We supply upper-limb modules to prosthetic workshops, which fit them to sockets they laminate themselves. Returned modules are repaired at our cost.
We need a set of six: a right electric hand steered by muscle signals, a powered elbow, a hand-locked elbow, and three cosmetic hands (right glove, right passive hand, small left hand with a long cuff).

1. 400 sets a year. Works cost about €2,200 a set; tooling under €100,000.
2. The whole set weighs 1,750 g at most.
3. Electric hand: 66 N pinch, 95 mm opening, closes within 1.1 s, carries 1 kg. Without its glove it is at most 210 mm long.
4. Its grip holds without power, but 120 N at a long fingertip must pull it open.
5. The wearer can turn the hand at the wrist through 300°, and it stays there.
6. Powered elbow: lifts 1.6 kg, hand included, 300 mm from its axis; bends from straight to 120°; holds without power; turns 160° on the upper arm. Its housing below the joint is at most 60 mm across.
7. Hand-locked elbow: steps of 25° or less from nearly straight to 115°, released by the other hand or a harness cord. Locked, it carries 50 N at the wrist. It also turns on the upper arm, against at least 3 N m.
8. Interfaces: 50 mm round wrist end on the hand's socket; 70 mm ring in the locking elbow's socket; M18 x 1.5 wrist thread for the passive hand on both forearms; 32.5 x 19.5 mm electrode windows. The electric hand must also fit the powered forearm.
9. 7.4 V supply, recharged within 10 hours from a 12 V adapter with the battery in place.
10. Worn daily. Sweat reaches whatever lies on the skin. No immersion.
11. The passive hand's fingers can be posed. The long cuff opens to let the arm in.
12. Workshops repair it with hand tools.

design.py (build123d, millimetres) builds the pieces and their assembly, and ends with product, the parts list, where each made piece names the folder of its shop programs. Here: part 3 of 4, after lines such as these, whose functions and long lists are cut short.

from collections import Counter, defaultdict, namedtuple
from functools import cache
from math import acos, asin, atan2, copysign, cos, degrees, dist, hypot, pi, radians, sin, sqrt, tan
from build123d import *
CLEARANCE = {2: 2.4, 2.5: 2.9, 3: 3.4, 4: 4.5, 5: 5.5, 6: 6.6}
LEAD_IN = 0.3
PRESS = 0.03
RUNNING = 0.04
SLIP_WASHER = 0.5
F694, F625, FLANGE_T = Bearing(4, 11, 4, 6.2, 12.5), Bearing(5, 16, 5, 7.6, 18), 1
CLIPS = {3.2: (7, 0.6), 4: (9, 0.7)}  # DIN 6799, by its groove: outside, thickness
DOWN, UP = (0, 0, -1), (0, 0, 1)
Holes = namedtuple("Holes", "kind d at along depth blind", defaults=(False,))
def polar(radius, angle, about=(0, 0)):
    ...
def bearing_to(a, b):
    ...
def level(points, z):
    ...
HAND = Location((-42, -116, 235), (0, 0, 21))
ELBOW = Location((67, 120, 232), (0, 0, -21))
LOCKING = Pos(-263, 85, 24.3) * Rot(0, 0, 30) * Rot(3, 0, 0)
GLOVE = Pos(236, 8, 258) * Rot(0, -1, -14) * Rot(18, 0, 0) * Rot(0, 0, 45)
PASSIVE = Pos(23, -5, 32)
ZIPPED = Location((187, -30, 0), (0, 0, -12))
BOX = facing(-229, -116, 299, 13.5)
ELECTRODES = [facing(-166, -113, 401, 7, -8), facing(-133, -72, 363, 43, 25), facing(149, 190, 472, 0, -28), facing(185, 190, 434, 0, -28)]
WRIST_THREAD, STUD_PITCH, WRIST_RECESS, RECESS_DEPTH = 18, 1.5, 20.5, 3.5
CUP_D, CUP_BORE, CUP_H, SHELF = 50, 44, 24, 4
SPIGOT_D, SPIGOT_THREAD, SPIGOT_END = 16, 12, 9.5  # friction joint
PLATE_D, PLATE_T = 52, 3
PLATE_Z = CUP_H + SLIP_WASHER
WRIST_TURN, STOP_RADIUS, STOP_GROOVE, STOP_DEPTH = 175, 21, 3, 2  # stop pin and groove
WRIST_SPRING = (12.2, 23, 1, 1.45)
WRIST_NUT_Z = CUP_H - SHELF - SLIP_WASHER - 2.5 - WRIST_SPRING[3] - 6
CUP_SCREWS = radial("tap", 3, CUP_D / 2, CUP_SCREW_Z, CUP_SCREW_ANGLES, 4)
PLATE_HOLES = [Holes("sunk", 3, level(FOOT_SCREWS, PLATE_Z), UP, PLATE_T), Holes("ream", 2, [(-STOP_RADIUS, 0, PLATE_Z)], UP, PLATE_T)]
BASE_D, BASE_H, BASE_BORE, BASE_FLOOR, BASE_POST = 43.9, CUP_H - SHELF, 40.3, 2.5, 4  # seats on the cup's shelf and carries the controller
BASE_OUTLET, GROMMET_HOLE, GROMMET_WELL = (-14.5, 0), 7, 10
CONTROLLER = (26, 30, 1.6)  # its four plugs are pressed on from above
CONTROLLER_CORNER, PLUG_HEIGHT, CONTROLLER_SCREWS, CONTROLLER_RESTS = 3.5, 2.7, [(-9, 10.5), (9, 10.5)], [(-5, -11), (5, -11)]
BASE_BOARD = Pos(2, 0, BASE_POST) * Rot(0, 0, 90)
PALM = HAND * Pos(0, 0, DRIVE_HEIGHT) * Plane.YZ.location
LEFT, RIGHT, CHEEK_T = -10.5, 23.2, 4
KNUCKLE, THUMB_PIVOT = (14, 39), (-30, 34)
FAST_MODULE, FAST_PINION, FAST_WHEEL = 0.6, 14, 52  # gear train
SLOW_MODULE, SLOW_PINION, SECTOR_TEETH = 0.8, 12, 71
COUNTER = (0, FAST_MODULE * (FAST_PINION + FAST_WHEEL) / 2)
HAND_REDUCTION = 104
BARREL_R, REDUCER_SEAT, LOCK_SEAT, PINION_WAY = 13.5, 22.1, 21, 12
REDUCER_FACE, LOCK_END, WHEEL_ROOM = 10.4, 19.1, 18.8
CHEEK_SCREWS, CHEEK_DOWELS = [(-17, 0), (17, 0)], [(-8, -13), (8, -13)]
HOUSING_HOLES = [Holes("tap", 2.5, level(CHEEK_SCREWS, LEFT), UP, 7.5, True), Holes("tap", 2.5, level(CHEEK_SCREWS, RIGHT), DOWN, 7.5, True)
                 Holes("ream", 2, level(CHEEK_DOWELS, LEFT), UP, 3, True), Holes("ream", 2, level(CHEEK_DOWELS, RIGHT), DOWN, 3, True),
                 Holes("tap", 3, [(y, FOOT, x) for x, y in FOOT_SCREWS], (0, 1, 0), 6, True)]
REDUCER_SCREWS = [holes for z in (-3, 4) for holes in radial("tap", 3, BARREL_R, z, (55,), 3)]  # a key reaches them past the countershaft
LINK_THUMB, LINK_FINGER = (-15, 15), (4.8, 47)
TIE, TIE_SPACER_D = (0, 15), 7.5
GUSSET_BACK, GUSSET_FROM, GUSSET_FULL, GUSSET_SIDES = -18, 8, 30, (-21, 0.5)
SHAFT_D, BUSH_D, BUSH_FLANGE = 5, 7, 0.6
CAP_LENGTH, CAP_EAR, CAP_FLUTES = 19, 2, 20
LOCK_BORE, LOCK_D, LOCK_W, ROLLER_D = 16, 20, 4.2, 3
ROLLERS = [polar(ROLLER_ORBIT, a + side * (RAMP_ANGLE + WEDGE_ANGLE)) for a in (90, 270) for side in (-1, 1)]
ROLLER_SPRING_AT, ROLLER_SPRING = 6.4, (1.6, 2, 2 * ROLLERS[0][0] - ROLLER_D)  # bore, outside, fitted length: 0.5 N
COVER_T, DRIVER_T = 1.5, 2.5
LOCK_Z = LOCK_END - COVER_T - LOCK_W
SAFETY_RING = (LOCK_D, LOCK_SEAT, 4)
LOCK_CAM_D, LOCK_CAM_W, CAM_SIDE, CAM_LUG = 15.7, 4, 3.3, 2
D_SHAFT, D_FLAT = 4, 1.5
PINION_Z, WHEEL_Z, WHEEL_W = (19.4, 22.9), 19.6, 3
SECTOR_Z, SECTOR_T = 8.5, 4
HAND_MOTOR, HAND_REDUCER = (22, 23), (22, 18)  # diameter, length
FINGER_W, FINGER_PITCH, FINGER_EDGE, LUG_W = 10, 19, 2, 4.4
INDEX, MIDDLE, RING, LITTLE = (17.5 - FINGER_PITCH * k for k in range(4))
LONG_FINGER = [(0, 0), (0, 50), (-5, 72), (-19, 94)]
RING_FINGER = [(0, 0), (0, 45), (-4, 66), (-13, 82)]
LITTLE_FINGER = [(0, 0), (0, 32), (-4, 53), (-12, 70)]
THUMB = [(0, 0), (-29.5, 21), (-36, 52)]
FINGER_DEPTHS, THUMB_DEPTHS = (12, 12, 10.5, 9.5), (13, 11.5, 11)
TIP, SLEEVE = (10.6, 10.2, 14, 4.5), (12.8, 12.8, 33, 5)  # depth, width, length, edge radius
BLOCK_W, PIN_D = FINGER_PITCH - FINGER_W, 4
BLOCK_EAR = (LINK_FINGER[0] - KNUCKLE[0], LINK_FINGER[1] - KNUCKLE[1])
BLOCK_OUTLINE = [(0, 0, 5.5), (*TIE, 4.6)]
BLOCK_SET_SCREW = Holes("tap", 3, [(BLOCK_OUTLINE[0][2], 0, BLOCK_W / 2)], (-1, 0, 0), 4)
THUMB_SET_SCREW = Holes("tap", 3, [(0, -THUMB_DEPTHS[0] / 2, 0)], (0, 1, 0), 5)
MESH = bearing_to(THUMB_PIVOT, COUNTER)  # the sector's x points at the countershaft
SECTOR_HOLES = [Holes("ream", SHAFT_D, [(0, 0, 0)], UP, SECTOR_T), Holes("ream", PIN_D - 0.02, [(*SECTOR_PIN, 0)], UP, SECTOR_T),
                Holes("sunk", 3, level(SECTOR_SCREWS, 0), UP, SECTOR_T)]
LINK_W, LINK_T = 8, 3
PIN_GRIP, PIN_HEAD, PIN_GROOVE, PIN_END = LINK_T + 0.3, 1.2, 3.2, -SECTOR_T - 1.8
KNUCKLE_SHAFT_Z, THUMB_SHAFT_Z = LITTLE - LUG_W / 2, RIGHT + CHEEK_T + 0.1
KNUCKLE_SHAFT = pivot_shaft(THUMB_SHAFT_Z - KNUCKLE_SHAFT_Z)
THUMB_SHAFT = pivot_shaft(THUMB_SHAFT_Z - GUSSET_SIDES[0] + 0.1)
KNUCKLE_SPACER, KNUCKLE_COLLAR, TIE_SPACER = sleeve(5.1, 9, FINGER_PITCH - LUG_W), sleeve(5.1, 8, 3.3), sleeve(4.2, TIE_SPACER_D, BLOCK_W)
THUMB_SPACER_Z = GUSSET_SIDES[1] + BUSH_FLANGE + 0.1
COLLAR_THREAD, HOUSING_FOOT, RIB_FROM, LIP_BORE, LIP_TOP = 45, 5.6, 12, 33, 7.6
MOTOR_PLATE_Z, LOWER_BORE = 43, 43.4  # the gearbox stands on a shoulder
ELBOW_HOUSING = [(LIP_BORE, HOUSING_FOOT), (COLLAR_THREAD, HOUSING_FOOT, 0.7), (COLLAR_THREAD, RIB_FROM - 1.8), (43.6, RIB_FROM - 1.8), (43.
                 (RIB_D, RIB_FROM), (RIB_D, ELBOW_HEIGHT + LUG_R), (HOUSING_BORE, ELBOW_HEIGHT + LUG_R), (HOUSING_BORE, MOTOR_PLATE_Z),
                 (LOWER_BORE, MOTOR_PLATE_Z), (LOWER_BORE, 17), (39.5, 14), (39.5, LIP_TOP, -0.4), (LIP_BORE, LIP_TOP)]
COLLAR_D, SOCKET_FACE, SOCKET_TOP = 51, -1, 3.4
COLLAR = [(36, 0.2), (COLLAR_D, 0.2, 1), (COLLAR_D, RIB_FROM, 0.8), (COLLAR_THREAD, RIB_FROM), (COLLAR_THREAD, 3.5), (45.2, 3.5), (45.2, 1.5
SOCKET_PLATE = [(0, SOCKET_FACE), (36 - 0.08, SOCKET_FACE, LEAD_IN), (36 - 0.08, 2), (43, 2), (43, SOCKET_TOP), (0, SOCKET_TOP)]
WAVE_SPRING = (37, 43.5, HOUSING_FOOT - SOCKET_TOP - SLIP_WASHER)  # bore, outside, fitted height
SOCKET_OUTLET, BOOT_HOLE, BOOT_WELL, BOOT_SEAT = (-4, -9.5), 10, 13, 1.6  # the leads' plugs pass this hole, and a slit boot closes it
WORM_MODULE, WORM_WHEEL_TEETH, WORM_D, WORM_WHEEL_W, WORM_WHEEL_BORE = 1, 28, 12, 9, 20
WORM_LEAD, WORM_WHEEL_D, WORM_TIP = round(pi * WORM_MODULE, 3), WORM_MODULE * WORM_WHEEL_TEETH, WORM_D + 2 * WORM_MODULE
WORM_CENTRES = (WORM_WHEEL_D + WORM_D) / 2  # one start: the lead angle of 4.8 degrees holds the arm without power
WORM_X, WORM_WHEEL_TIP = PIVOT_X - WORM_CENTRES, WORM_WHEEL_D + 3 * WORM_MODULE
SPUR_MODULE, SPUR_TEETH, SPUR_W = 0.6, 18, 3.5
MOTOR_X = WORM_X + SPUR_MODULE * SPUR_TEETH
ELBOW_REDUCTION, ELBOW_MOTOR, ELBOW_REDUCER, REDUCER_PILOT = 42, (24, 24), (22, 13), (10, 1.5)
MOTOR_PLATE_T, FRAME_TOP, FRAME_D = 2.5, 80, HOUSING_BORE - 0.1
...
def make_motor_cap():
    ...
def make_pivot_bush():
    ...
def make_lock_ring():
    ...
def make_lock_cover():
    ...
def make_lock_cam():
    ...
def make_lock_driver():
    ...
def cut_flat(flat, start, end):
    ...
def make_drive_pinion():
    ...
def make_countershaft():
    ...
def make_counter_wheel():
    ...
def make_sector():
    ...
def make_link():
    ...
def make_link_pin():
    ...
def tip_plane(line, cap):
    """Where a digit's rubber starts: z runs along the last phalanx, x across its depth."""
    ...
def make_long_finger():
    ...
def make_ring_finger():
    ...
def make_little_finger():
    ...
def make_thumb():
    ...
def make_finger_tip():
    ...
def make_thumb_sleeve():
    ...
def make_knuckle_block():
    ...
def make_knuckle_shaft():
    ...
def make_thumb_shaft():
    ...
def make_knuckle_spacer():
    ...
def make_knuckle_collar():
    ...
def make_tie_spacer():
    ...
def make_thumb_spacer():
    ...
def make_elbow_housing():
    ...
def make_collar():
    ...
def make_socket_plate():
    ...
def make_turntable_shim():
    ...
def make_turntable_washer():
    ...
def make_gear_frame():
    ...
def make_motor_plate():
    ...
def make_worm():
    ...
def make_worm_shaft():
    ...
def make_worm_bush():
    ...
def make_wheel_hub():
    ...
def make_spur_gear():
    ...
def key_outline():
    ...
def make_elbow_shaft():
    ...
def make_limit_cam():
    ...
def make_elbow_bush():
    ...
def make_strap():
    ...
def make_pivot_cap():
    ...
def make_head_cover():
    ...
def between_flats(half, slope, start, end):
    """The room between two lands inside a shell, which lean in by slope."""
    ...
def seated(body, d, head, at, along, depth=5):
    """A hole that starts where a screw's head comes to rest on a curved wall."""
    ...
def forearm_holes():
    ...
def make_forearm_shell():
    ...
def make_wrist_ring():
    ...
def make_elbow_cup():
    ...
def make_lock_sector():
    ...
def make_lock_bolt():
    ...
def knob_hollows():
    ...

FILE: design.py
def make_lock_knob():
    length, width, height = KNOB_SIZE
    with BuildPart() as knob:
        pad(face_of([[(-length / 2, 0), None, (length / 2, 0)], [(length / 2, 0), None, (length / 2, 1)], [(length / 2, 1), (0, height), (-length / 2, 1)],
                     [(-length / 2, 1), None, (-length / 2, 0)]]), -width, width, Plane.XZ)
        add(drafted(length - 0.2, width, 2.5, 0, height + 1, draft=4), mode=Mode.INTERSECT)
        add(drafted(*KNOB_STEM[:2], 1, 0, -KNOB_STEM[2]))
        add([drafted(TANG_W + 0.3, BOLT_T + 0.25, 0, -KNOB_STEM[2], 3.2, draft=0.7), *knob_hollows()], mode=Mode.SUBTRACT)
    return knob.part


def make_lock_spring():
    return washer(LOCK_SPRING["outer"] - 2 * LOCK_SPRING["wire"], LOCK_SPRING["outer"], LOCK_SPRING["fitted_length"])


def make_axle():
    return turned(AXLE, *AXLE_TAPS)


def make_guide_rod():
    return turned(GUIDE_ROD)


def make_turntable():
    return turned(TURNTABLE, *TURNTABLE_HOLES)


def make_lamination_ring():
    return turned(LAMINATION_RING)


def make_ring_washer():
    return washer(*RING_WASHER)


def make_clamp_disc():
    return turned(CLAMP_DISC, DISC_HOLES)


def fork_cut():
    """All that is cut from the shell's elbow end, to leave two cheeks and a floor."""
    leave = polar(LOCKING_EYE, -18)
    a, b, c, d = LOCKING_EDGE
    runs = [[(-40, -20), None, (60, -20)], [(60, -20), None, (60, d[1])], [(60, d[1]), None, d], [d, None, c], [c, b, a], [a, None, leave],
            [leave, (0, -LOCKING_EYE), polar(LOCKING_EYE, 190)], [polar(LOCKING_EYE, 190), None, (-40, 3)], [(-40, 3), None, (-40, -20)]]
    half, length = HEEL_NOTCH
    heel = outline([(-half - 2, -20), (half + 2, -20), (half - 1, length, -20), (1 - half, length, -20)])
    return Solid.extrude(Plane.XZ.offset(-60) * face_of(runs), (0, -120, 0)) + Solid.extrude(Plane.YZ.offset(-40) * heel, (40, 0, 0))


def knob_slot():
    top = Plane((33, 0, KNOB_X + BOLT_TRAVEL / 2), x_dir=(0, 1, 0), z_dir=(1, 0, 0)).location
    return top * drafted(KNOB_STEM[1] + 1.5, KNOB_STEM[0] + BOLT_TRAVEL + 1.7, 1.2, 30, 0)


@cache
def locking_holes():
    body = limb(LOCKING_ROWS)
    return [*(seated(body, CLEARANCE[5], PAN_HEADS[5][0], (0, 0, 0), (0, -side, 0)) for side in (-1, 1)),
            *(Holes("drill", ROD_D + 0.05, [(ROD_AT[1], side * (ROD_HALF + 1), ROD_AT[0])], (0, -side, 0), 6) for side in (-1, 1)),
            Holes("drill", 3, [(43, y, z) for y, z in CORD_HOLES], (-1, 0, 0), 6)]


@cache
def locking_room():
    slope = degrees(atan2(AXLE_HALF - ROD_ROOM - 0.04, ROD_AT[0]))
    lands = between_flats(AXLE_HALF + 0.06 + 12 * tan(radians(slope)), slope, -12, LOCKING_LENGTH + 2)
    return limb(LOCKING_ROWS, SHELL_WALL, 1) & lands


def make_locking_shell():
    with BuildPart() as shell:
        add(limb(LOCKING_ROWS))
        add([locking_room(), fork_cut(), knob_slot()], mode=Mode.SUBTRACT)
        bore_holes(*locking_holes())
    return shell.part

def make_wrist_plug():
    return turned(WRIST_PLUG)


# ================================================================ batteries and electrodes
def mouth(case):
    return case.tub[0] - 2 * CASE_WALL, case.tub[1] - 2 * CASE_WALL


def board_y(case):
    return mouth(case)[1] / 2 - 3.6 - SWITCH_BOARD[1] / 2


def pack_y(case):
    return board_y(case) - SWITCH_BOARD[1] / 2 - 0.6 - PACK[1] / 2


def catch_windows(case):
    """Open from below, at both ends: the lid's barbs catch under their upper edges, and the lead leaves by one."""
    return [drafted(CATCH_W + 1.6, 5, 0, -CASE_DEPTH - 1, CATCH_Z, (0, side * (mouth(case)[1] / 2 + 1.2))) for side in (-1, 1)]


def case_room(case):
    return drafted(*mouth(case), 1.4, 0, CASE_WALL - CASE_DEPTH)


def strap_slot(case):
    return drafted(28, 2.6, 0.6, 0, -2, (0, -case.tub[1] / 2 - 2.6))


def battery_case(case):
    width, length = mouth(case)
    floor = CASE_WALL - CASE_DEPTH
    with BuildPart() as piece:
        add(drafted(*case.tub, 3, 0, -CASE_DEPTH))
        if case.flange != case.tub:
            add(drafted(*case.flange, 3, 0, -2, (0, -1)))
            add(strap_slot(case), mode=Mode.SUBTRACT)
        add([case_room(case), *catch_windows(case)], mode=Mode.SUBTRACT)
        for x, y in ((a * 9.5, b * (length / 2 - 0.6)) for a in (-1, 1) for b in (-1, 1)):
            add(drafted(1.5, 2.8, 0, floor, -LID_T, (x, y), 0.7))
        add(Solid.make_cone(2.6, 2.4, SWITCH_BOARD_Z - floor, Plane((0, board_y(case) + BOARD_SCREW_Y, floor))))
        for side in (-1, 1):
            add(drafted(width / 2 - 10.5, 1.4, 0, floor, SWITCH_BOARD_Z, (side * (width / 4 + 5.75), board_y(case) - 1), 0.7))
        add(Solid.make_cone(0.8, 0.9, 7, Plane((0, board_y(case) + BOARD_SCREW_Y, SWITCH_BOARD_Z - 7))), mode=Mode.SUBTRACT)
    return piece.part


def make_battery_box():
    return battery_case(WIDE_CASE)


def make_battery_holder():
    return battery_case(SLIM_CASE)


def lid_size(case):
    return tuple(size - 0.6 for size in mouth(case))


def battery_lid(case):
    """Its barbs slope both ways: a blade in the grip's slot lifts it out."""
    width, length = lid_size(case)
    end, row, catch = length / 2, board_y(case) + ROW_Y, CATCH_Z
    with BuildPart() as lid:
        pad(oblong(width, length, 1.2), -LID_T, 0)
        for side in (-1, 1):
            arm = outline([(side * y, z) for y, z in ((end - 1.4, -LID_T), (end, -LID_T), (end + 0.1, catch), (end + 0.15 + BARB, catch - 0.5),
                                                      (end + 0.15 + BARB, catch - 0.9), (end - 0.3, catch - 3), (end - 1.1, catch - 3))])
            add(Solid.extrude(Plane.YZ.offset(-CATCH_W / 2) * arm, (CATCH_W, 0, 0)))
        add(drafted(min(27, width - 3), 3.4, 0.8, 0, 1, (0, 2.6 - end), 8))
        pocket(oblong(14, 1.2, 0.5, (0, 2.7 - end)), -LID_T, 1)
        pocket(oblong(8.4, 3.6, 0.5, (0, row)) + disc(3.2, (-ROW_PITCH, row)) + disc(4.8, (ROW_PITCH, row)), -LID_T, 0)
    return lid.part


def make_box_lid():
    return battery_lid(WIDE_CASE)


def make_holder_lid():
    return battery_lid(SLIM_CASE)


def make_battery_pad():
    with BuildPart() as piece:
        pad(oblong(*PACK_PAD[:2], 2), 0, PACK_PAD[2])
    return piece.part


def make_switch_board():
    with BuildPart() as board:
        pad(oblong(*SWITCH_BOARD[:2], 0), 0, SWITCH_BOARD[2])
        bore_holes(Holes("drill", CLEARANCE[2], [(0, BOARD_SCREW_Y, 0)], UP, SWITCH_BOARD[2]))
    return board.part


def boot_notch():
    half = BOOT_D / 2
    notch = face_of([[(-half - 0.1, -1), None, (half + 0.1, -1)], [(half + 0.1, -1), None, (half, BOOT_Z)],
                     [(half, BOOT_Z), (0, BOOT_Z + half), (-half, BOOT_Z)], [(-half, BOOT_Z), None, (-half - 0.1, -1)]])
    return Solid.extrude(Plane.XZ.offset(ELECTRODE[1] / 2 - 3) * notch, (0, -6, 0))


def electrode_room():
    width, length, height = ELECTRODE
    return drafted(width - 2 * ELECTRODE_WALL, length - 2 * ELECTRODE_WALL, ELECTRODE_R - ELECTRODE_WALL, 0, height - ELECTRODE_WALL)


def bar_collar(k):
    return drafted(BAR[0] + 2.2, BAR[1] + 2.2, 1, ELECTRODE[2] - ELECTRODE_WALL, ELECTRODE_BOARD_Z, (0, k * BAR_PITCH), 3)


def make_electrode_case():
    width, length, height = ELECTRODE
    with BuildPart() as case:
        add(drafted(width, length, ELECTRODE_R, 0, height))
        fillet(case.faces().sort_by(Axis.Z)[-1].edges(), 1.2)
        for k in (-1, 0, 1):
            add(drafted(BAR[0] + 3.4, BAR[1] + 2.8, 2, height, height + BAR_PAD, (0, k * BAR_PITCH), 20))
        add([electrode_room(), boot_notch()], mode=Mode.SUBTRACT)
        for k in (-1, 0, 1):
            add(bar_collar(k))
            pocket(oblong(BAR[0] + 0.1, BAR[1] + 0.1, 0, (0, k * BAR_PITCH)), 0, height + BAR_PAD)
    return case.part


ELECTRODE_BOARD_Z = ELECTRODE[2] - ELECTRODE_WALL - BAR_COLLAR
BACK_POSTS = [(x * 5.8, y * 11.8) for x in (-1, 1) for y in (-1, 1)]


def make_electrode_back():
    width, length, _ = ELECTRODE
    with BuildPart() as back:
        add(drafted(width - 1, length - 1, ELECTRODE_R - 0.5, 0, -1.8, draft=10))
        pad(oblong(width - 2 * ELECTRODE_WALL - 0.2, length - 2 * ELECTRODE_WALL - 0.2, ELECTRODE_R - ELECTRODE_WALL), 0, 0.4)
        add([Solid.make_cone(0.9, 0.8, ELECTRODE_BOARD_Z - ELECTRODE_BOARD[2], Plane((*at, 0))) for at in BACK_POSTS])
        pocket(disc(TRIMMER_HOLE, (-TRIMMER_AT[0], TRIMMER_AT[1])), -2, 1)
    return back.part


def make_electrode_board():
    with BuildPart() as board:
        pad(oblong(*ELECTRODE_BOARD[:2], 3), 0, ELECTRODE_BOARD[2])
    return board.part


def make_contact_bar():
    with BuildPart() as bar:
        pad(oblong(*BAR[1:], 1), -BAR[0] / 2, BAR[0] / 2, Plane.YZ)
    return bar.part


# ================================================================ cosmetic hands
def skin_line(body, spots):
    """A shallow round groove that follows the front of the body, and runs out at both ends."""
    arc, points = Edge.make_three_point_arc(*((x, -80, z) for x, z in spots)), []
    for k in range(11):
        point, normal = min(body.find_intersection_points(Axis(arc @ (k / 10), (0, 1, 0))), key=lambda found: found[0].Y)
        points.append(point + normal * (LINE_D / 2 + LINE_DEPTH * (1 if k in (0, 10) else -1)))
    path = Edge.make_spline(points)
    return Solid.sweep(Plane(path @ 0, z_dir=path % 0) * disc(LINE_D), path)


@cache
def lined_hand(rows):
    with BuildPart() as hand:
        add(hand_body(rows), clean=False)
        add([skin_line(hand_body(rows), spots) for spots in SKIN_LINES[rows]], mode=Mode.SUBTRACT, clean=False)
    return hand.part


def skin(rows):
    with BuildPart() as piece:
        add(lined_hand(rows), clean=False)
        add(hand_body(rows, SKIN, 1), mode=Mode.SUBTRACT, clean=False)
    return piece.part


def make_glove():
    return skin(GLOVE_ROWS)


def make_passive_skin():
    return skin(PASSIVE_ROWS)


def zip_opening():
    """The slit, and behind it the rebate for the tapes."""
    slit = Solid.extrude(Plane.XZ.offset(-3) * oblong(ZIP_SLOT, ZIP_LENGTH + 10, 1, (0, ZIP_LENGTH / 2 - 5)), (0, -10, 0))
    return ZIP * (slit + Solid.make_box(ZIP_TAPE, 3, ZIP_LENGTH + 12, Plane((-ZIP_TAPE / 2, 0, -10))))


def left_hand(body):
    return body.mirror(Plane.YZ)


def make_zipped_skin():
    with BuildPart() as piece:
        add(left_hand(skin(ZIPPED_ROWS)), clean=False)
        add(zip_opening(), mode=Mode.SUBTRACT, clean=False)
    return piece.part


def make_finger_filler():
    with BuildPart() as filler:
        add(left_hand(hand_body(ZIPPED_ROWS, SKIN, 1)), clean=False)
        add(Solid.make_box(200, 200, FILLER_FROM + 5, Plane((-100, -100, -5))), mode=Mode.SUBTRACT, clean=False)
    return filler.part


def wire_path(route):
    points, edges = [Vector(*point) for point in route], []
    start = points[0]
    for before, here, after in zip(points, points[1:], points[2:]):
        a, b = (before - here).normalized(), (after - here).normalized()
        half = radians(a.get_angle(b)) / 2
        enter, leave = here + a * (WIRE_BEND / tan(half)), here + b * (WIRE_BEND / tan(half))
        edges += [Edge.make_line(start, enter), Edge.make_three_point_arc(enter, here + (a + b).normalized() * (WIRE_BEND / sin(half) - WIRE_BEND), leave)]
        start = leave
    return Wire([*edges, Edge.make_line(start, points[-1])])


@cache
def finger_wire(k):
    with BuildPart() as wire:
        sweep(Pos(*WIRE_ROUTES[k][0]) * disc(WIRE_D), wire_path(WIRE_ROUTES[k]))
    return wire.part


def make_little_wire():
    return finger_wire(0)


def make_ring_wire():
    return finger_wire(1)


def make_middle_wire():
    return finger_wire(2)


def make_index_wire():
    return finger_wire(3)


def make_thumb_wire():
    return finger_wire(4)


def make_wrist_block():
    return turned(WRIST_BLOCK, BLOCK_WIRE_HOLES)


def skeleton():
    """Block and wires as they stand in the foam's mould, the block's thread plugged."""
    return turned([(0, 0), *WRIST_BLOCK[1:-1], (0, BLOCK_H)]).fuse(*(finger_wire(k) for k in range(5)))


def make_foam_core():
    insert = skeleton()
    with BuildPart() as core:
        add(hand_body(PASSIVE_ROWS, SKIN), clean=False)
        add(insert, mode=Mode.SUBTRACT, clean=False)
    return core.part


def make_wrist_stud():
    return turned(STUD)


# ================================================================ bought parts
BUTTON_HEADS = {2.5: (4.7, 1.4), 3: (5.7, 1.65), 6: (10.5, 3.3)}
CAP_HEADS = {4: (7, 4)}
PAN_HEADS = {2: (4, 1.6), 2.2: (4.2, 1.8), 2.5: (5, 2.1), 3: (5.6, 2.4), 5: (9.5, 3.7)}


def screw(d, length, heads=BUTTON_HEADS):
    across, high = heads[d]
    cross = oblong(0.9 * d, 0.2 * d, 0) + oblong(0.2 * d, 0.9 * d, 0)
    with BuildPart() as piece:
        revolve(lathe_section([(0, -length), (d, -length, 0.12 * d), (d, 0), (across, 0), (across, high, 0.1 * d if heads is CAP_HEADS else -0.8 * high),
                               (0, high)]), Axis.Z)
        pocket(cross if heads is PAN_HEADS else hexagon(0.63 * d), 0.4 * high, high)
    return piece.part


def sunk_screw(d, length):
    with BuildPart() as piece:
        revolve(lathe_section([(0, -length), (d, -length, 0.1 * d), (d, -0.62 * d), (2.24 * d, 0), (0, 0)]), Axis.Z)
        pocket(hexagon(0.63 * d), -0.4 * d, 0)
    return piece.part


def set_screw(d, length):
    return turned([(0, -length), (d, -length, 0.12 * d), (d, 0), (0, 0)])


def dowel(d, length):
    return turned([(0, 0), (d, 0, 0.1 * d), (d, length, 0.1 * d), (0, length)])


def inner_ring(bearing):
    return washer(bearing.bore, bearing.inner_ring, bearing.width)


def outer_ring(bearing):
    _, outside, width, inner, flange = bearing
    return turned([(inner + 0.2, 0), (flange, 0), (flange, FLANGE_T), (outside, FLANGE_T), (outside, width), (inner + 0.2, width)])


def thin_nut(d, flats, height):
    with BuildPart() as nut:
        pad(hexagon(flats) - disc(d), 0, height)
    return nut.part


def disc_spring(bore, outside, thickness, height):
    land = (outside - bore) / 9
    return turned([(bore, 0), (bore + land, 0), (outside, height - thickness), (outside, height), (outside - land, height), (bore, thickness)])


def tolerance_ring(shaft, bore, width):
    return washer(shaft - PRESS, bore + PRESS, width)


def make_spring_anchor():
    neck = SPRING_Y + BOLT_T / 2
    return turned([(0, 0), (3, 0, 0.3), (3, neck - 0.6), (2.2, neck - 0.6), (2.2, neck + 0.6), (3, neck + 0.6), (3, 10, 0.3), (0, 10)])


def make_clip(groove=4):
    outside, thickness = CLIPS[groove]
    with BuildPart() as clip:
        pad(disc(outside) - disc(groove) - oblong(5, 0.83 * groove, 0, (2.5, 0)), 0, thickness)
    return clip.part


def wheel_gap():
    """The room that the worm's thread needs in the wheel: it follows the worm round, and flares toward the wheel's faces."""
    sections = []
    for angle in (-50, -25, 0, 25, 50):
        flank = [(r, half + flare * (angle / 30) ** 2) for r, half, flare in WHEEL_GAP]
        far = [(r, -half) for r, half in flank[::-1]]
        section = Plane.XZ * face_of([flank, [flank[2], None, far[0]], far, [far[2], None, flank[0]]])
        sections.append((Pos(0, 0, WORM_LEAD * angle / 360) * Rot(0, 0, angle) * section).outer_wire())
    return Pos(-WORM_CENTRES, 0, 0) * Rot(-90, 0, 0) * Solid.make_loft(sections)


def make_worm_wheel():
    gap = wheel_gap()
    with BuildPart() as wheel:
        pad(disc(WORM_WHEEL_TIP) - disc(WORM_WHEEL_BORE), -WORM_WHEEL_W / 2, WORM_WHEEL_W / 2)
        revolve(Plane.XZ * disc(WORM_D - 2 * WORM_MODULE, (WORM_CENTRES, 0)), Axis.Z, mode=Mode.SUBTRACT)
        add([Rot(0, 0, 360 * k / WORM_WHEEL_TEETH) * gap for k in range(WORM_WHEEL_TEETH)], mode=Mode.SUBTRACT)
    return wheel.part


def make_key():
    with BuildPart() as key:
        pad(key_outline(), KEY_TOP - KEY, KEY_TOP, Plane.YZ)
    return key.part


def motor_case(motor, reducer):
    (d, length), front = motor, -reducer[1]
    back = front - length
    with BuildPart() as case:
        revolve(lathe_section([(2.1, back), (d, back, 0.6), (d, front, 0.4), (2.1, front), (2.1, front - 2), (d - 7, front - 2), (d - 7, back + 3),
                               (2.1, back + 3)]), Axis.Z)
        for y in (-2.5, 2.5):
            pad(oblong(0.5, 1.6, 0, (8, y)), back, back - 1)
    return case.part


def motor_rotor(motor, reducer):
    """With its shaft and the reducer's sun pinion."""
    (d, length), front = motor, -reducer[1]
    back = front - length
    return turned([(0, back + 0.3), (2, back + 0.3), (2, back + 3.1), (d - 7.8, back + 3.1), (d - 7.8, front - 2.1), (2, front - 2.1), (2, front + 0.3),
                   (4, front + 0.3), (4, front + 3.5), (0, front + 3.5)])


def reducer_case(reducer, *holes, pilot=None):
    d, length = reducer
    nose = [(pilot[0], 0), (*pilot, LEAD_IN), (D_SHAFT + 0.05, pilot[1])] if pilot else [(D_SHAFT + 0.05, 0)]
    return turned([(14, -length), (d, -length, 0.4), (d, 0, 0.4), *nose, (D_SHAFT + 0.05, -4), (14, -4)], *holes)


def reducer_output(reducer, shaft, flat):
    """Planet carriers and output shaft."""
    with BuildPart() as output:
        revolve(lathe_section([(0, 3.8 - reducer[1]), (4.4, 3.8 - reducer[1]), (4.4, 0.4 - reducer[1]), (13.6, 0.4 - reducer[1]), (13.6, -4.1), (D_SHAFT, -4.1),
                               (D_SHAFT, shaft, 0.2), (0, shaft)]), Axis.Z)
        cut_flat(D_FLAT, shaft - flat, shaft)
    return output.part


def make_limit_switch():
    depth, width, height = SWITCH_SIZE
    with BuildPart() as switch:
        pad(oblong(depth, width, 0, (depth / 2, 0)), -height / 2, height / 2)
        pocket(oblong(3.4, 3, 0, (1.7, 0)), -0.7, 0.7)
        for z in (-5.1, 0, 5.1):
            pad(oblong(2.4, 1, 0, (depth + 1.2, 0)), z - 0.25, z + 0.25)
        bore_holes(Holes("drill", 2.05, [(x, -width / 2, z) for x, z in SWITCH_HOLES], (0, 1, 0), width))
    return switch.part


def block(width, length, start, end, radius=0):
    with BuildPart() as piece:
        pad(oblong(width, length, radius), start, end)
    return piece.part


def make_diode():
    """Axial, its leads bent to a limit switch's outer terminals."""
    with BuildPart() as diode:
        revolve(lathe_section([(0, -4.85), (0.7, -4.85), (0.7, -2.5), (2.6, -2.5), (2.6, 2.5), (0.7, 2.5), (0.7, 4.85), (0, 4.85)]), Axis.Z)
        for side in (-1, 1):
            pad(oblong(0.7, 3, 0, (0, 1.3)), side * 4.25, side * 4.85)
    return diode.part


def make_slide_switch():
    with BuildPart() as switch:
        pad(oblong(8.6, 4.3, 0), 0, 4.7)
        pad(oblong(8.2, 3.4, 0.5), 4.7, 6.4)
        pocket(oblong(5.3, 2.7, 0), 1.5, 6.4)
    return switch.part


def make_grommet(wall):
    return turned([(4.6, -1), (9, -1, 0.4), (9, 0), (GROMMET_HOLE, 0), (GROMMET_HOLE, wall), (8.4, wall), (8.4, wall + 0.8, 0.3), (4.6, wall + 0.8)])


def make_elbow_boot():
    return turned([(4.2, -8), (6, -8), (8, SOCKET_FACE - 0.6), (BOOT_HOLE + 1.6, SOCKET_FACE - 0.6), (BOOT_HOLE + 1.6, SOCKET_FACE), (BOOT_HOLE, SOCKET_FACE),
                   (BOOT_HOLE, BOOT_SEAT), (BOOT_HOLE + 1.6, BOOT_SEAT), (BOOT_HOLE + 1.6, BOOT_SEAT + 0.7), (8, BOOT_SEAT + 0.7), (4.2, SOCKET_FACE)])


def make_trimmer_plug():
    return turned([(0, -2.2), (4, -2.2), (4, -1.8), (TRIMMER_HOLE + 0.4, -1.8), (TRIMMER_HOLE + 0.4, 0.4, 0.4), (0, 0.4)])


def make_inline_plug(nose=4.5):
    return turned([(0, 0), (3.4, 0), (5, 6), (6.6, 6), (6.6, 10), (5.6, 10), (5.6, 11), (6.6, 11), (6.6, 15), (nose, 15), (nose, 20), (0, 20)])


def make_inline_socket(nose=4.5):
    return turned([(nose, 15), (7.4, 15), (7.4, 23, 0.5), (5.4, 23), (5.4, 27), (3.4, 33), (0, 33), (0, 20), (nose, 20)])


def make_flat_plug():
    with BuildPart() as plug:
        pad(oblong(6, 4, 0.6), 0, 7)
        pad(oblong(4.6, 2.8, 0), 7, 12)
    return plug.part


def make_flat_socket():
    with BuildPart() as socket:
        pad(oblong(7.4, 5, 0.6), 7, 18)
        pocket(oblong(4.6, 2.8, 0), 7, 12)
    return socket.part


def make_zipper_tape():
    return block(ZIP_TAPE, 0.6, 0, ZIP_LENGTH + 1.8)


def make_zipper_chain():
    with BuildPart() as chain:
        pad(oblong(2.4, 1.2, 0, (0, -0.6)), 1, ZIP_LENGTH - 1)
        for k in range(34):
            pad(oblong(3.4, 1.6, 0, (0.7 if k % 2 else -0.7, -0.8)), 6 + 1.5 * k, 7.1 + 1.5 * k)
        pad(oblong(6.4, 2.4, 0, (0, -1.2)), 1, 5.5)
        pad(oblong(7, 2.4, 0, (0, -1.2)), ZIP_LENGTH - 2.5, ZIP_LENGTH - 1)
    return chain.part


def make_zipper_slider():
    top = ZIP_LENGTH - 2.5
    with BuildPart() as slider:
        pad(outline([(-3.4, top - 11), (3.4, top - 11), (4.8, top - 4, -3), (3.5, top), (-3.5, top), (-4.8, top - 4, -3)]), 0.1, 3, Plane.XZ)
        pocket(oblong(5, 3.4, 0), top - 12, top + 1)
        pad(oblong(2.4, 7, 1, (0, top - 5.5)), 3, 5.4, Plane.XZ)
        pad(oblong(7.4, 17, 2.5, (0, top - 14)) - oblong(3.6, 3.4, 1.2, (0, top - 19)) - disc(2.4, (0, top - 12)), 3.4, 4.5, Plane.XZ)
    return slider.part


# ================================================================ placing
def heads(frame, groups, lift=0.0):
    """Where the screws of some holes stand: on each hole's mouth, or lift further out."""
    groups = [groups] if isinstance(groups, Holes) else groups
    return [frame * Plane(Vector(at) - Vector(holes.along) * lift, z_dir=-Vector(holes.along)).location for holes in groups for at in holes.at]


def on_palm(at, z=0, turn=0):
    return PALM * Pos(*at, z) * Rot(0, 0, turn)


def lying(start, end):
    return Plane(start, x_dir=Vector(0, 1, 0).cross(Vector(end) - Vector(start)), z_dir=Vector(end) - Vector(start)).location


def spot(frame, *point):
    return [round(v, 3) for v in (frame * Pos(*point)).position]


def way(frame, *vector):
    return [round(v, 6) for v in (frame * Pos(*vector)).position - frame.position]


def copies(name, *numbers):
    """copies("Pin", 3) is Pin-1 to Pin-3, and copies("Pin", 2, 3) is Pin-2 to Pin-3."""
    first, last = numbers if len(numbers) > 1 else (1, *numbers)
    return [f"{name}-{k}" for k in range(first, last + 1)]


def one(*names):
    return [f"{name}-1" for name in names]


def put(names, frame=None, *vector, travel=60):
    step = {"put": [names] if isinstance(names, str) else names}
    return step if frame is None else step | {"from": way(frame, *vector), "travel": travel}


def driven_in(names, places, travel=20):
    """Screws, each along its own axis."""
    return [put(name, place, *UP, travel=travel) for name, place in zip(names, places)]


def group(name, *steps):
    return {"group": name, "steps": list(steps)}


def cable(d, finish, *stretches):
    """Each stretch is a body, a frame and points in that frame."""
    points = [(body, Vector(spot(frame, *p))) for body, frame, *ps in stretches for p in ps]
    steps = [Vector(), *((b - a) / max((b - a).length, 1) for (_, a), (_, b) in zip(points, points[1:])), Vector()]
    ways = [(before + after).normalized() for before, after in zip(steps, steps[1:])]
    return {"d": d, "finish": finish, "through": [[body, [round(v, 2) for v in p], [round(v, 3) for v in w]] for (body, p), w in zip(points, ways)]}


def thread(male, d, pitch, start, end):
    return {"male": male, "d": d, "pitch": pitch, "from": list(start), "to": list(end)}


def made(material, finish, **more):
    return {"material": material, "finish": finish, **more}


def bought(name, finish=None, grams=None, **more):
    return {"bought": name, **({"finish": finish} if finish else {}), **({"grams": grams} if grams else {}), **more}


if __name__ == "__main__":
    WORLD, OVER = Location(), Rot(180, 0, 0)
    counter_turn = meshed(MESH, SECTOR_TEETH, SLOW_PINION, MESH)
    pinion_turn = meshed(counter_turn, FAST_WHEEL, FAST_PINION, -90)
    worm_turn = 180
    spur_turn = meshed(worm_turn, SPUR_TEETH, SPUR_TEETH, 0)
    hand_drive, elbow_drive = on_palm((0, 0), REDUCER_FACE), ELBOW * Pos(MOTOR_X, 0, MOTOR_PLATE_Z)
    worm_axis, elbow_axis = ELBOW * Pos(WORM_X, 0, 0), PIVOT * Plane.XZ.location
    worm, keyed = worm_axis * Rot(0, 0, worm_turn), elbow_axis * Rot(0, 0, KEY_ANGLE)
    both_sides = (Location(), OVER)
    straps = [PIVOT * Plane((0, side * STRAP_Y, 0), x_dir=UP, z_dir=(0, side, 0)).location for side in (-1, 1)]
    switches = [PIVOT * Plane((0, side * (SWITCH_WALL + SWITCH_SIZE[1] / 2), -SWITCH_DROP), x_dir=DOWN, z_dir=(-side, 0, 0)).location for side in (-1, 1)]
    cams = [keyed * side * Pos(0, 0, HUB_HALF - CAM_W) for side in both_sides]
    fingers = [(on_palm(KNUCKLE, z), line) for z, line in ((INDEX, LONG_FINGER), (MIDDLE, LONG_FINGER), (RING, RING_FINGER), (LITTLE, LITTLE_FINGER))]
    thumb, sector, knuckle_block = on_palm(THUMB_PIVOT, INDEX), on_palm(THUMB_PIVOT, SECTOR_Z, MESH), on_palm(KNUCKLE, MIDDLE + FINGER_W / 2)
    palm_bearings = [on_palm(COUNTER, LEFT) * OVER, on_palm((0, 0), RIGHT)]
    lock = on_palm((0, 0), LOCK_Z + 0.1, pinion_turn)
    thrusts = [worm_axis * Pos(0, 0, z) * side for z, side in zip(WORM_WINDOW, both_sides)]
    cases = [(BOX, WIDE_CASE), (HOLDER, SLIM_CASE)]
    switch_boards = [frame * Pos(0, board_y(case), SWITCH_BOARD_Z) for frame, case in cases]
    rows = [board * Pos(0, ROW_Y, SWITCH_BOARD[2]) for board in switch_boards]
    controllers = [HAND * BASE_BOARD, ELBOW * ELBOW_BOARD]
    sideways = LOCKING * Plane.XZ.location
    bolt = sideways * Pos(0, 0, -BOLT_T / 2)
    zipper = ZIPPED * ZIP
    plugs, flat_plugs = [lying(*ends) for ends in PLUGS], [lying(*ends) for ends in FLAT_PLUGS]

    cup_screws, foot_screws = heads(HAND, CUP_SCREWS, -0.2), heads(HAND, PLATE_HOLES[0])
    cheek_screws = heads(PALM, HOUSING_HOLES[0], CHEEK_T + CAP_EAR) + heads(PALM, HOUSING_HOLES[1], CHEEK_T)
    reducer_screws = heads(PALM, REDUCER_SCREWS, HAND_REDUCER[0] / 2 + 3 - BARREL_R)
    hub_screws = [*heads(knuckle_block, BLOCK_SET_SCREW, (SHAFT_D - RUNNING) / 2 + 3 - BLOCK_OUTLINE[0][2]),
                  *heads(thumb, THUMB_SET_SCREW, (SHAFT_D - RUNNING - THUMB_DEPTHS[0]) / 2 + 4)]
    shafts = [on_palm(KNUCKLE, KNUCKLE_SHAFT_Z), on_palm(THUMB_PIVOT, THUMB_SHAFT_Z) * OVER]
    clips = [shafts[0] * Pos(0, 0, KNUCKLE_SHAFT[2][1]) * Rot(0, 0, -90), shafts[1] * Pos(0, 0, THUMB_SHAFT[2][1]),
             *(sideways * Pos(*ROD_AT) * side * Pos(0, 0, ROD_CLIP - 0.72) * Rot(0, 0, turn) for side, turn in zip(both_sides, (-55, 55)))]
    link_clip = on_palm(LINK_THUMB, SECTOR_Z + SECTOR_T + 0.02, 90)
    frame_screws, plate_screws = heads(ELBOW, HOUSING_SIDE_HOLES), heads(ELBOW, FRAME_HOLES[0], MOTOR_PLATE_T)
    cover_screws, switch_screws = heads(ELBOW, FRAME_HOLES[2], 2), heads(ELBOW, SWITCH_SCREWS, SWITCH_SIZE[1])
    cam_screws = [heads(cam, CAM_SCREW, HUB_D / 2 + 3 - sum(CAM_BOSS))[0] for cam in cams]
    shell_screws = heads(FOREARM, forearm_holes())
    cap_screws = [strap * Pos(0, 0, STRAP_T + PIVOT_CAP[4][1]) for strap in straps]
    friction_screw = LOCKING * Pos(0, 0, RING_Z + CLAMP_DISC[-1][1] + 1.6 + 3 * RING_SPRING[3])
    locking_screws = heads(LOCKING_SHELL, locking_holes()[:2])

    def each(shape, places):
        return [place * shape for place in places]

    assembly = Compound(children=[
        HAND * make_wrist_cup(),  # Wrist cup-1
        HAND * make_wrist_plate(),  # Wrist plate-1
        *each(make_wrist_washer(), [HAND * Pos(0, 0, z) for z in (CUP_H, CUP_H - SHELF - SLIP_WASHER)]),  # Wrist washer
        HAND * Pos(0, 0, WRIST_NUT_Z + 6 + WRIST_SPRING[3]) * washer(13, 24, 2.5),  # Pressure washer-1
        HAND * Pos(0, 0, WRIST_NUT_Z + 6) * disc_spring(*WRIST_SPRING),  # Disc spring-1
        HAND * Pos(0, 0, WRIST_NUT_Z) * thin_nut(SPIGOT_THREAD, 18, 6),  # Wrist nut-1
        HAND * Pos(-STOP_RADIUS, 0, PLATE_Z + PLATE_T - 5) * dowel(2, 5),  # Stop pin-1
        HAND * make_wrist_base(),  # Wrist base-1
        HAND * Pos(*BASE_OUTLET) * make_grommet(BASE_FLOOR),  # Grommet-1
        *each(make_controller(), controllers),  # Controller
        *each(set_screw(3, 5), cup_screws),  # Cup screw
        *each(set_screw(3, 3), [*reducer_screws, hub_screws[0], *cam_screws]),  # Set screw
        *each(sunk_screw(3, 8), foot_screws + heads(sector, SECTOR_HOLES[2]) + heads(LOCKING, TURNTABLE_HOLES[0]) + cap_screws),  # Sunk screw
        PALM * make_drive_housing(),  # Drive housing-1
        PALM * make_left_cheek(),  # Left cheek-1
        PALM * make_right_cheek(),  # Right cheek-1
        *each(dowel(2, 6), [on_palm(at, z - 3) for z in (LEFT, RIGHT) for at in CHEEK_DOWELS]),  # Cheek dowel
        on_palm((0, 0), LEFT - CHEEK_T) * OVER * make_motor_cap(),  # Motor cap-1
        *each(screw(2.5, 10), cheek_screws),  # Cheek screw
        *each(make_pivot_bush(), [on_palm(KNUCKLE, LEFT) * OVER, on_palm(THUMB_PIVOT, GUSSET_SIDES[1]) * OVER, on_palm(KNUCKLE, RIGHT), on_palm(THUMB_PIVOT, RIGHT)]),  # Pivot bush
        *each(outer_ring(F694), palm_bearings),  # Palm bearing outer
        *each(inner_ring(F694), palm_bearings),  # Palm bearing inner
        on_palm(COUNTER, RIGHT) * outer_ring(F625),  # Counter bearing outer-1
        on_palm(COUNTER, RIGHT) * inner_ring(F625),  # Counter bearing inner-1
        hand_drive * Rot(0, 0, -90) * motor_case(HAND_MOTOR, HAND_REDUCER),  # Hand motor-1
        hand_drive * motor_rotor(HAND_MOTOR, HAND_REDUCER),  # Hand rotor-1
        hand_drive * reducer_case(HAND_REDUCER),  # Hand reducer-1
        hand_drive * Rot(0, 0, pinion_turn) * reducer_output(HAND_REDUCER, 2.8, 2.4),  # Hand reducer output-1
        on_palm((0, 0), LOCK_Z - 0.1 - DRIVER_T, pinion_turn) * make_lock_driver(),  # Lock driver-1

        lock * make_lock_cam(),  # Lock cam-1
        *each(dowel(ROLLER_D, LOCK_CAM_W), [lock * Pos(*at) for at in ROLLERS]),  # Lock roller
        *each(washer(*ROLLER_SPRING), [lock * Pos(-ROLLER_SPRING[2] / 2, side * ROLLER_SPRING_AT, LOCK_CAM_W / 2) * Rot(0, 90, 0) for side in (1, -1)]),  # Roller spring
        on_palm((0, 0), LOCK_Z) * make_lock_ring(),  # Lock ring-1
        on_palm((0, 0), LOCK_Z + LOCK_W - SAFETY_RING[2]) * tolerance_ring(*SAFETY_RING),  # Safety ring-1
        on_palm((0, 0), LOCK_END - COVER_T) * make_lock_cover(),  # Lock cover-1
        on_palm((0, 0), 0, pinion_turn) * make_drive_pinion(),  # Drive pinion-1
        on_palm(COUNTER, 0, counter_turn) * make_countershaft(),  # Countershaft-1
        on_palm(COUNTER, WHEEL_Z, counter_turn) * make_counter_wheel(),  # Counter wheel-1
        sector * make_sector(),  # Sector-1
        thumb * make_thumb(),  # Thumb-1
        thumb * tip_plane(THUMB, SLEEVE).location * make_thumb_sleeve(),  # Thumb sleeve-1
        on_palm(THUMB_PIVOT, THUMB_SPACER_Z) * make_thumb_spacer(),  # Thumb spacer-1
        shafts[1] * make_thumb_shaft(),  # Thumb shaft-1
        on_palm(LINK_THUMB, SECTOR_Z - LINK_T - 0.15, bearing_to(LINK_THUMB, LINK_FINGER)) * make_link(),  # Link-1
        on_palm(LINK_THUMB, SECTOR_Z) * OVER * make_link_pin(),  # Link pin-1
        link_clip * make_clip(PIN_GROOVE),  # Link clip-1
        knuckle_block * Pos(*BLOCK_EAR) * dowel(PIN_D, 8),  # Link dowel-1
        *each(make_long_finger(), [place for place, _ in fingers[:2]]),  # Long finger
        fingers[2][0] * make_ring_finger(),  # Ring finger-1
        fingers[3][0] * make_little_finger(),  # Little finger-1
        *each(make_finger_tip(), [place * tip_plane(line, TIP).location for place, line in fingers]),  # Finger tip
        knuckle_block * make_knuckle_block(),  # Knuckle block-1
        *each(make_tie_spacer(), [place * Pos(*TIE, FINGER_W / 2) for place, _ in fingers[2:]]),  # Tie spacer
        fingers[0][0] * Pos(*TIE, FINGER_W / 2 - CAP_HEADS[4][1]) * screw(4, 60, CAP_HEADS),  # Tie screw-1
        shafts[0] * make_knuckle_shaft(),  # Knuckle shaft-1
        on_palm(KNUCKLE, LITTLE + LUG_W / 2) * make_knuckle_spacer(),  # Knuckle spacer-1
        *each(make_knuckle_collar(), [on_palm(KNUCKLE, z) for z in (RING + LUG_W / 2, MIDDLE - FINGER_W / 2 - KNUCKLE_COLLAR[2][1])]),  # Knuckle collar
        *each(screw(3, 6, PAN_HEADS), [shaft * OVER for shaft in shafts]),  # Shaft screw
        *each(make_clip(), clips),  # Clip
        hub_screws[1] * set_screw(3, 4),  # Hub screw-1

        ELBOW * make_socket_plate(),  # Socket plate-1
        ELBOW * Pos(*SOCKET_OUTLET) * make_elbow_boot(),  # Elbow boot-1
        ELBOW * Pos(0, 0, SOCKET_PLATE[2][1] - SLIP_WASHER) * make_turntable_washer(),  # Turntable washer-1
        ELBOW * Pos(0, 0, SOCKET_TOP) * make_turntable_shim(),  # Turntable shim-1
        ELBOW * Pos(0, 0, SOCKET_TOP + SLIP_WASHER) * washer(*WAVE_SPRING),  # Wave spring-1
        ELBOW * make_collar(),  # Collar-1
        ELBOW * make_elbow_housing(),  # Elbow housing-1
        *each(dowel(3, STOP_PIN_LENGTH), heads(ELBOW, [pin for _, pin in FRAME_CROSS_HOLES], STOP_PIN_FOOT - FRAME_D / 2)),  # Stop dowel
        ELBOW * make_gear_frame(),  # Gear frame-1
        *each(screw(2.5, 5), frame_screws),  # Frame screw
        ELBOW * make_motor_plate(),  # Motor plate-1
        *each(dowel(2, 6), [ELBOW * Pos(*at, MOTOR_PLATE_Z) for at in PLATE_DOWELS]),  # Plate dowel
        *each(screw(2.5, 6), plate_screws),  # Plate screw
        *each(sunk_screw(2.5, 6), heads(ELBOW, MOTOR_PLATE_HOLES[0])),  # Reducer screw
        *each(screw(2, 5, PAN_HEADS), [board * Pos(*at, CONTROLLER[2]) for board in controllers[::-1] for at in CONTROLLER_SCREWS]),  # Controller screw
        elbow_drive * motor_case(ELBOW_MOTOR, ELBOW_REDUCER),  # Elbow motor-1
        elbow_drive * motor_rotor(ELBOW_MOTOR, ELBOW_REDUCER),  # Elbow rotor-1
        elbow_drive * reducer_case(ELBOW_REDUCER, Holes("drill", 2.5, level(REDUCER_HOLES, 0), DOWN, 4), pilot=REDUCER_PILOT),  # Elbow reducer-1
        elbow_drive * Rot(0, 0, spur_turn) * reducer_output(ELBOW_REDUCER, SPUR_Z + SPUR_W - MOTOR_PLATE_Z, SPUR_W),  # Elbow reducer output-1
        ELBOW * Pos(MOTOR_X, 0, SPUR_Z) * Rot(0, 0, spur_turn) * make_spur_gear(),  # Spur gear-1
        worm * make_worm_shaft(),  # Worm shaft-1
        worm * make_worm(),  # Worm-1
        worm * Pos(-5, 0, WORM_PIN_Z) * Rot(0, 90, 0) * dowel(WORM_PIN_D, 10),  # Worm pin-1
        *each(make_worm_bush(), [place * Pos(0, 0, -WORM_BUSH_W) for place in thrusts]),  # Worm bush
        *each(washer(THRUST[0] + 0.2, THRUST[1], THRUST[2] - 1.2), thrusts),  # Thrust bearing seat
        *each(washer(THRUST[0], THRUST[1] - 0.2, 1.2), [place * Pos(0, 0, THRUST[2] - 1.2) for place in thrusts]),  # Thrust bearing runner
        elbow_axis * make_worm_wheel(),  # Worm wheel-1
        elbow_axis * Pos(0, 0, HUB_SHOULDER - CLUTCH_RING[2]) * tolerance_ring(*CLUTCH_RING),  # Clutch ring-1
        keyed * make_wheel_hub(),  # Wheel hub-1
        keyed * make_elbow_shaft(),  # Elbow shaft-1
        keyed * make_key(),  # Key-1
        *each(make_limit_cam(), cams),  # Limit cam
        *each(make_elbow_bush(), [elbow_axis * side for side in both_sides]),  # Elbow bush
        *each(make_limit_switch(), switches),  # Limit switch
        *each(block(3, 2.9, -0.65, 0.65), [place * Pos(PLUNGER_FREE - SWITCH_DROP + 1.5 + pressed, 0, 0) for place, pressed in zip(switches, (PLUNGER_TRAVEL, 0))]),  # Limit plunger
        *each(make_diode(), [place * Pos(SWITCH_SIZE[0] + 1.7, 2.4, 0) * Rot(0, 0, 180) for place in switches]),  # Limit diode
        *each(screw(2, 8, PAN_HEADS), switch_screws),  # Switch screw
        FOREARM * make_head_cover(),  # Head cover-1
        *each(screw(2.5, 6), cover_screws),  # Cover screw
        *each(make_strap(), straps),  # Strap
        *each(make_pivot_cap(), [strap * Pos(0, 0, STRAP_T) for strap in straps]),  # Pivot cap
        FOREARM * make_forearm_shell(),  # Forearm shell-1
        FOREARM * Pos(FOREARM_ROWS[-1][5], 0, WRIST_RING_Z) * make_wrist_ring(),  # Wrist ring-1
        *each(screw(3, 6), shell_screws),  # Shell screw

        LOCKING * Pos(0, 0, RING_Z) * make_lamination_ring(),  # Lamination ring-1
        *each(make_ring_washer(), [LOCKING * Pos(0, 0, RING_Z + z) for z in (-SLIP_WASHER, RING_FLANGE)]),  # Ring washer
        LOCKING * Pos(0, 0, RING_Z) * make_clamp_disc(),  # Clamp disc-1
        LOCKING * Pos(0, 0, RING_Z + CLAMP_DISC[-1][1]) * washer(6.4, 12, 1.6),  # Disc washer-1
        *each(disc_spring(*RING_SPRING), [friction_screw * OVER, *(friction_screw * OVER * Pos(0, 0, 2 * RING_SPRING[3]) * side for side in both_sides)]),  # Ring spring
        friction_screw * screw(6, 16),  # Friction screw-1
        LOCKING * make_turntable(),  # Turntable-1
        LOCKING * Pos(*DISC_PIN, TABLE_Z + 0.1) * dowel(3, 6),  # Short dowel-1
        *each(make_lock_sector(), [sideways * Pos(0, 0, z) for z in (-LOCK_SECTOR_Y - LOCK_SECTOR_T, LOCK_SECTOR_Y)]),  # Lock sector
        LOCKING * make_elbow_cup(),  # Elbow cup-1
        sideways * make_axle(),  # Axle-1
        bolt * make_lock_bolt(),  # Lock bolt-1
        bolt * Pos(LOCK_PIN_R, 0, (BOLT_T - 10) / 2) * dowel(LOCK_PIN_D, 10),  # Lock pin-1
        bolt * Pos(*SPRING_PIN) * make_spring_anchor(),  # Spring anchor-1
        sideways * Pos(*ROD_AT) * make_guide_rod(),  # Guide rod-1
        sideways * Pos(ROD_AT[0] + ROD_D / 2, ROD_AT[1], SPRING_Y) * Rot(0, 90, 0) * make_lock_spring(),  # Lock spring-1
        LOCKING * Pos(KNOB_X, 0, KNOB_Z) * make_lock_knob(),  # Lock knob-1
        LOCKING_SHELL * make_locking_shell(),  # Locking shell-1
        LOCKING_SHELL * Pos(LOCKING_ROWS[-1][5], 0, LOCKING_LENGTH - WRIST_PLUG_H) * make_wrist_plug(),  # Wrist plug-1
        *each(screw(5, 10, PAN_HEADS), locking_screws),  # Axle screw

        BOX * make_battery_box(),  # Battery box-1
        BOX * make_box_lid(),  # Box lid-1
        HOLDER * make_battery_holder(),  # Battery holder-1
        HOLDER * make_holder_lid(),  # Holder lid-1
        *each(block(*PACK[:2], 0, PACK[2], 2), [frame * Pos(0, pack_y(case), CASE_WALL - CASE_DEPTH) for frame, case in cases]),  # Battery
        *each(make_battery_pad(), [frame * Pos(0, pack_y(case), CASE_WALL - CASE_DEPTH + PACK[2]) for frame, case in cases]),  # Battery pad
        *each(make_switch_board(), switch_boards),  # Switch board
        *each(screw(2.2, 6, PAN_HEADS), [board * Pos(0, BOARD_SCREW_Y, SWITCH_BOARD[2]) for board in switch_boards]),  # Board screw
        *each(make_slide_switch(), rows),  # Power switch
        *each(block(2.7, 2.6, 1.5, 9.5, 0.3), [row * Pos(1.3, 0, 0) for row in rows]),  # Power knob
        *each(turned([(0, 0), (3.8, 0), (3.8, 2.5), (3, 2.5), (3, 7.4, -1.4), (0, 7.4)]), [row * Pos(-ROW_PITCH, 0, 0) for row in rows]),  # Lamp
        *each(turned([(0, 0), (4.6, 0), (4.6, 6.8), (2.7, 6.8), (2.7, 1.5), (0.7, 1.5), (0.7, 6), (0, 6)]), [row * Pos(ROW_PITCH, 0, 0) for row in rows]),  # Charging socket
        *each(make_electrode_case(), ELECTRODES),  # Electrode case
        *each(make_electrode_back(), ELECTRODES),  # Electrode back
        *each(make_electrode_board(), [place * Pos(0, 0, ELECTRODE_BOARD_Z) * Rot(0, 180, 0) for place in ELECTRODES]),  # Electrode board
        *each(make_contact_bar(), [place * Pos(0, k * BAR_PITCH, ELECTRODE_BOARD_Z + BAR[2] / 2) for place in ELECTRODES for k in (-1, 0, 1)]),  # Contact bar
        *each(turned([(2, -2.2), (4, -2.2), (4, -1.5), (BOOT_D, -1.5), (BOOT_D, 0.1), (4, 0.1), (3, 3), (2, 3)]), [place * Pos(0, -ELECTRODE[1] / 2, BOOT_Z) * Rot(90, 0, 0) for place in ELECTRODES]),  # Electrode boot
        *each(make_trimmer_plug(), [place * Pos(-TRIMMER_AT[0], TRIMMER_AT[1]) for place in ELECTRODES]),  # Trimmer plug
        plugs[0] * make_inline_plug(BATTERY_NOSE),  # Battery plug-1
        plugs[0] * make_inline_socket(BATTERY_NOSE),  # Battery socket-1
        *each(make_inline_plug(), plugs[1:]),  # Inline plug
        *each(make_inline_socket(), plugs[1:]),  # Inline socket
        *each(make_flat_plug(), flat_plugs),  # Flat plug
        *each(make_flat_socket(), flat_plugs),  # Flat socket

        GLOVE * make_glove(),  # Glove-1
        PASSIVE * make_passive_skin(),  # Passive skin-1
        PASSIVE * make_foam_core(),  # Foam core-1
        PASSIVE * make_wrist_block(),  # Wrist block-1
        PASSIVE * make_little_wire(),  # Little wire-1
        PASSIVE * make_ring_wire(),  # Ring wire-1
        PASSIVE * make_middle_wire(),  # Middle wire-1
        PASSIVE * make_index_wire(),  # Index wire-1
        PASSIVE * make_thumb_wire(),  # Thumb wire-1
        PASSIVE * make_wrist_stud(),  # Wrist stud-1
        ZIPPED * make_zipped_skin(),  # Zipped skin-1
        ZIPPED * make_finger_filler(),  # Finger filler-1
        zipper * Pos(0, 0.3, 0) * make_zipper_tape(),  # Zipper tape-1
        zipper * make_zipper_chain(),  # Zipper chain-1
        zipper * make_zipper_slider(),  # Zipper slider-1
    ])

    ALUMINIUM, BRONZE, ACETAL = "aluminium 6061-T6", "phosphor bronze", "acetal (POM)"
    ALLOY, GEAR_STEEL, STAINLESS = "alloy steel 42CrMo4", "case-hardening steel 16MnCr5", "stainless steel 303"
    BLACK, GOLD, DARK = "#161616 anodised aluminium", "#e2a21c anodised aluminium", "blackened steel"
    POLES = ("red plastic", "black plastic")
    FLESH, TAN, PALE_LEAD, GREY_LEAD = "#cf9270 plastic", "#ab7250 plastic", "#cbc6c2 plastic", "#7b7875 plastic"
    hand_gearmotor = f"planetary gear motor 22 mm, 7.4 V 4 W, 12000 rpm, stall 14 mNm, {HAND_REDUCTION}:1"
    elbow_gearmotor = f"planetary gear motor 24 mm, 7.4 V 8 W, 10000 rpm, stall 32 mNm, {ELBOW_REDUCTION}:1"
    limit_switch, power_switch, zip_name = "subminiature limit switch D2F, 3 A", "slide switch SS12D00, 50 V 0.5 A", "zipper no. 4, 60 mm, closed end, self-locking slider"
    round_pair, flat_pair = "inline plug and socket, keyed, 3 poles, 1 A", "flat inline plug and socket, keyed, 3 poles, 1 A"
    battery_pair = "inline power plug and socket, keyed, touch-proof, 2 poles, 3 A"
    palm_bearing, counter_bearing = "flanged ball bearing F694ZZ, 4 x 11 x 4, 350 N static", "flanged ball bearing F625ZZ, 5 x 16 x 5, 670 N static"
    thrust_bearing = "thrust ball bearing F6-12M, 6 x 12 x 4.5, 2220 N static"
    wires = ["Little wire", "Ring wire", "Middle wire", "Index wire", "Thumb wire"]
    pieces = {
        "Wrist cup": made(ALUMINIUM, BLACK), "Wrist plate": made(ALUMINIUM, BLACK, threads=[thread(True, SPIGOT_THREAD, 1, (0, 0, SPIGOT_END), (0, 0, 18))]),
        "Wrist washer": made(ACETAL, "black plastic"), "Wrist base": made(ALUMINIUM, BLACK), "Controller": made("FR4", "green plastic"),
        "Drive housing": made(ALUMINIUM, BLACK), "Left cheek": made(ALUMINIUM, BLACK), "Right cheek": made(ALUMINIUM, BLACK),
        "Motor cap": made("PA12", "black plastic"),
        "Pivot bush": made(BRONZE, "bronze"), "Lock driver": made(ALLOY, "steel"), "Lock cam": made("bearing steel 100Cr6", "steel"),
        "Lock ring": made("bearing steel 100Cr6", "steel"),
        "Lock cover": made(BRONZE, "bronze"), "Drive pinion": made(GEAR_STEEL, DARK), "Countershaft": made(GEAR_STEEL, DARK),
        "Counter wheel": made(GEAR_STEEL, DARK), "Sector": made(GEAR_STEEL, DARK),
        "Thumb": made(ALUMINIUM, BLACK), "Thumb sleeve": made("rubber NBR", "black rubber"), "Thumb spacer": made(BRONZE, "bronze"),
        "Thumb shaft": made(GEAR_STEEL, "steel"),
        "Link": made("stainless steel 304", "stainless steel"),
        "Link pin": made(ALLOY, "steel"),
        "Long finger": made(ALUMINIUM, BLACK), "Ring finger": made(ALUMINIUM, BLACK), "Little finger": made(ALUMINIUM, BLACK),
        "Finger tip": made("rubber NBR", "black rubber"),
        "Knuckle block": made("aluminium 7075-T6", BLACK), "Tie spacer": made(ALUMINIUM, BLACK), "Knuckle shaft": made(GEAR_STEEL, "steel"),
        "Knuckle spacer": made(BRONZE, "bronze"),
        "Knuckle collar": made(ACETAL, "black plastic"),
        "Socket plate": made(ALUMINIUM, GOLD), "Turntable washer": made("phenolic laminate", "brown plastic"),
        "Turntable shim": made("stainless steel 304", "stainless steel"),
        "Collar": made(ALUMINIUM, GOLD, threads=[thread(False, COLLAR_THREAD, 1, (0, 0, COLLAR[4][1]), (0, 0, COLLAR[3][1]))]),
        "Elbow housing": made(ALUMINIUM, GOLD, threads=[thread(True, COLLAR_THREAD, 1, (0, 0, HOUSING_FOOT), (0, 0, ELBOW_HOUSING[2][1]))]),
        "Gear frame": made(ALUMINIUM, "aluminium"), "Motor plate": made(ALUMINIUM, "aluminium"), "Spur gear": made(GEAR_STEEL, "steel"),
        "Worm": made(GEAR_STEEL, "steel"), "Worm shaft": made(GEAR_STEEL, "steel"), "Worm bush": made(BRONZE, "bronze"),
        "Wheel hub": made("aluminium 7075-T6", "aluminium"),
        "Elbow shaft": made(ALLOY, "steel"), "Limit cam": made(ALUMINIUM, "aluminium"), "Elbow bush": made(BRONZE, "bronze"),
        "Head cover": made("ABS", FLESH),
        "Strap": made(ALLOY, "zinc steel"), "Pivot cap": made(ALUMINIUM, GOLD), "Forearm shell": made("ABS", FLESH),
        "Wrist ring": made(ALUMINIUM, "aluminium", threads=[thread(False, WRIST_THREAD, STUD_PITCH, (0, 0, 0), (0, 0, WRIST_RING_H - RECESS_DEPTH))]),
        "Lamination ring": made(ALUMINIUM, "aluminium"), "Ring washer": made(ACETAL, "white plastic"), "Clamp disc": made(ACETAL, "#d9a07c plastic"),
        "Turntable": made(ALUMINIUM, "aluminium"),
        "Lock sector": made("aluminium 7075-T6", BLACK), "Elbow cup": made("ABS", TAN), "Axle": made(STAINLESS, "stainless steel"),
        "Lock bolt": made("steel C45", DARK),
        "Guide rod": made(ALLOY, "zinc steel"), "Lock spring": made("stainless steel 304", "stainless steel"), "Lock knob": made("ABS", TAN),
        "Locking shell": made("ABS", TAN),
        "Wrist plug": made(ALUMINIUM, "aluminium", threads=[thread(False, WRIST_THREAD, STUD_PITCH, (0, 0, WRIST_PLUG[0][1]), (0, 0, WRIST_PLUG[-1][1]))]),
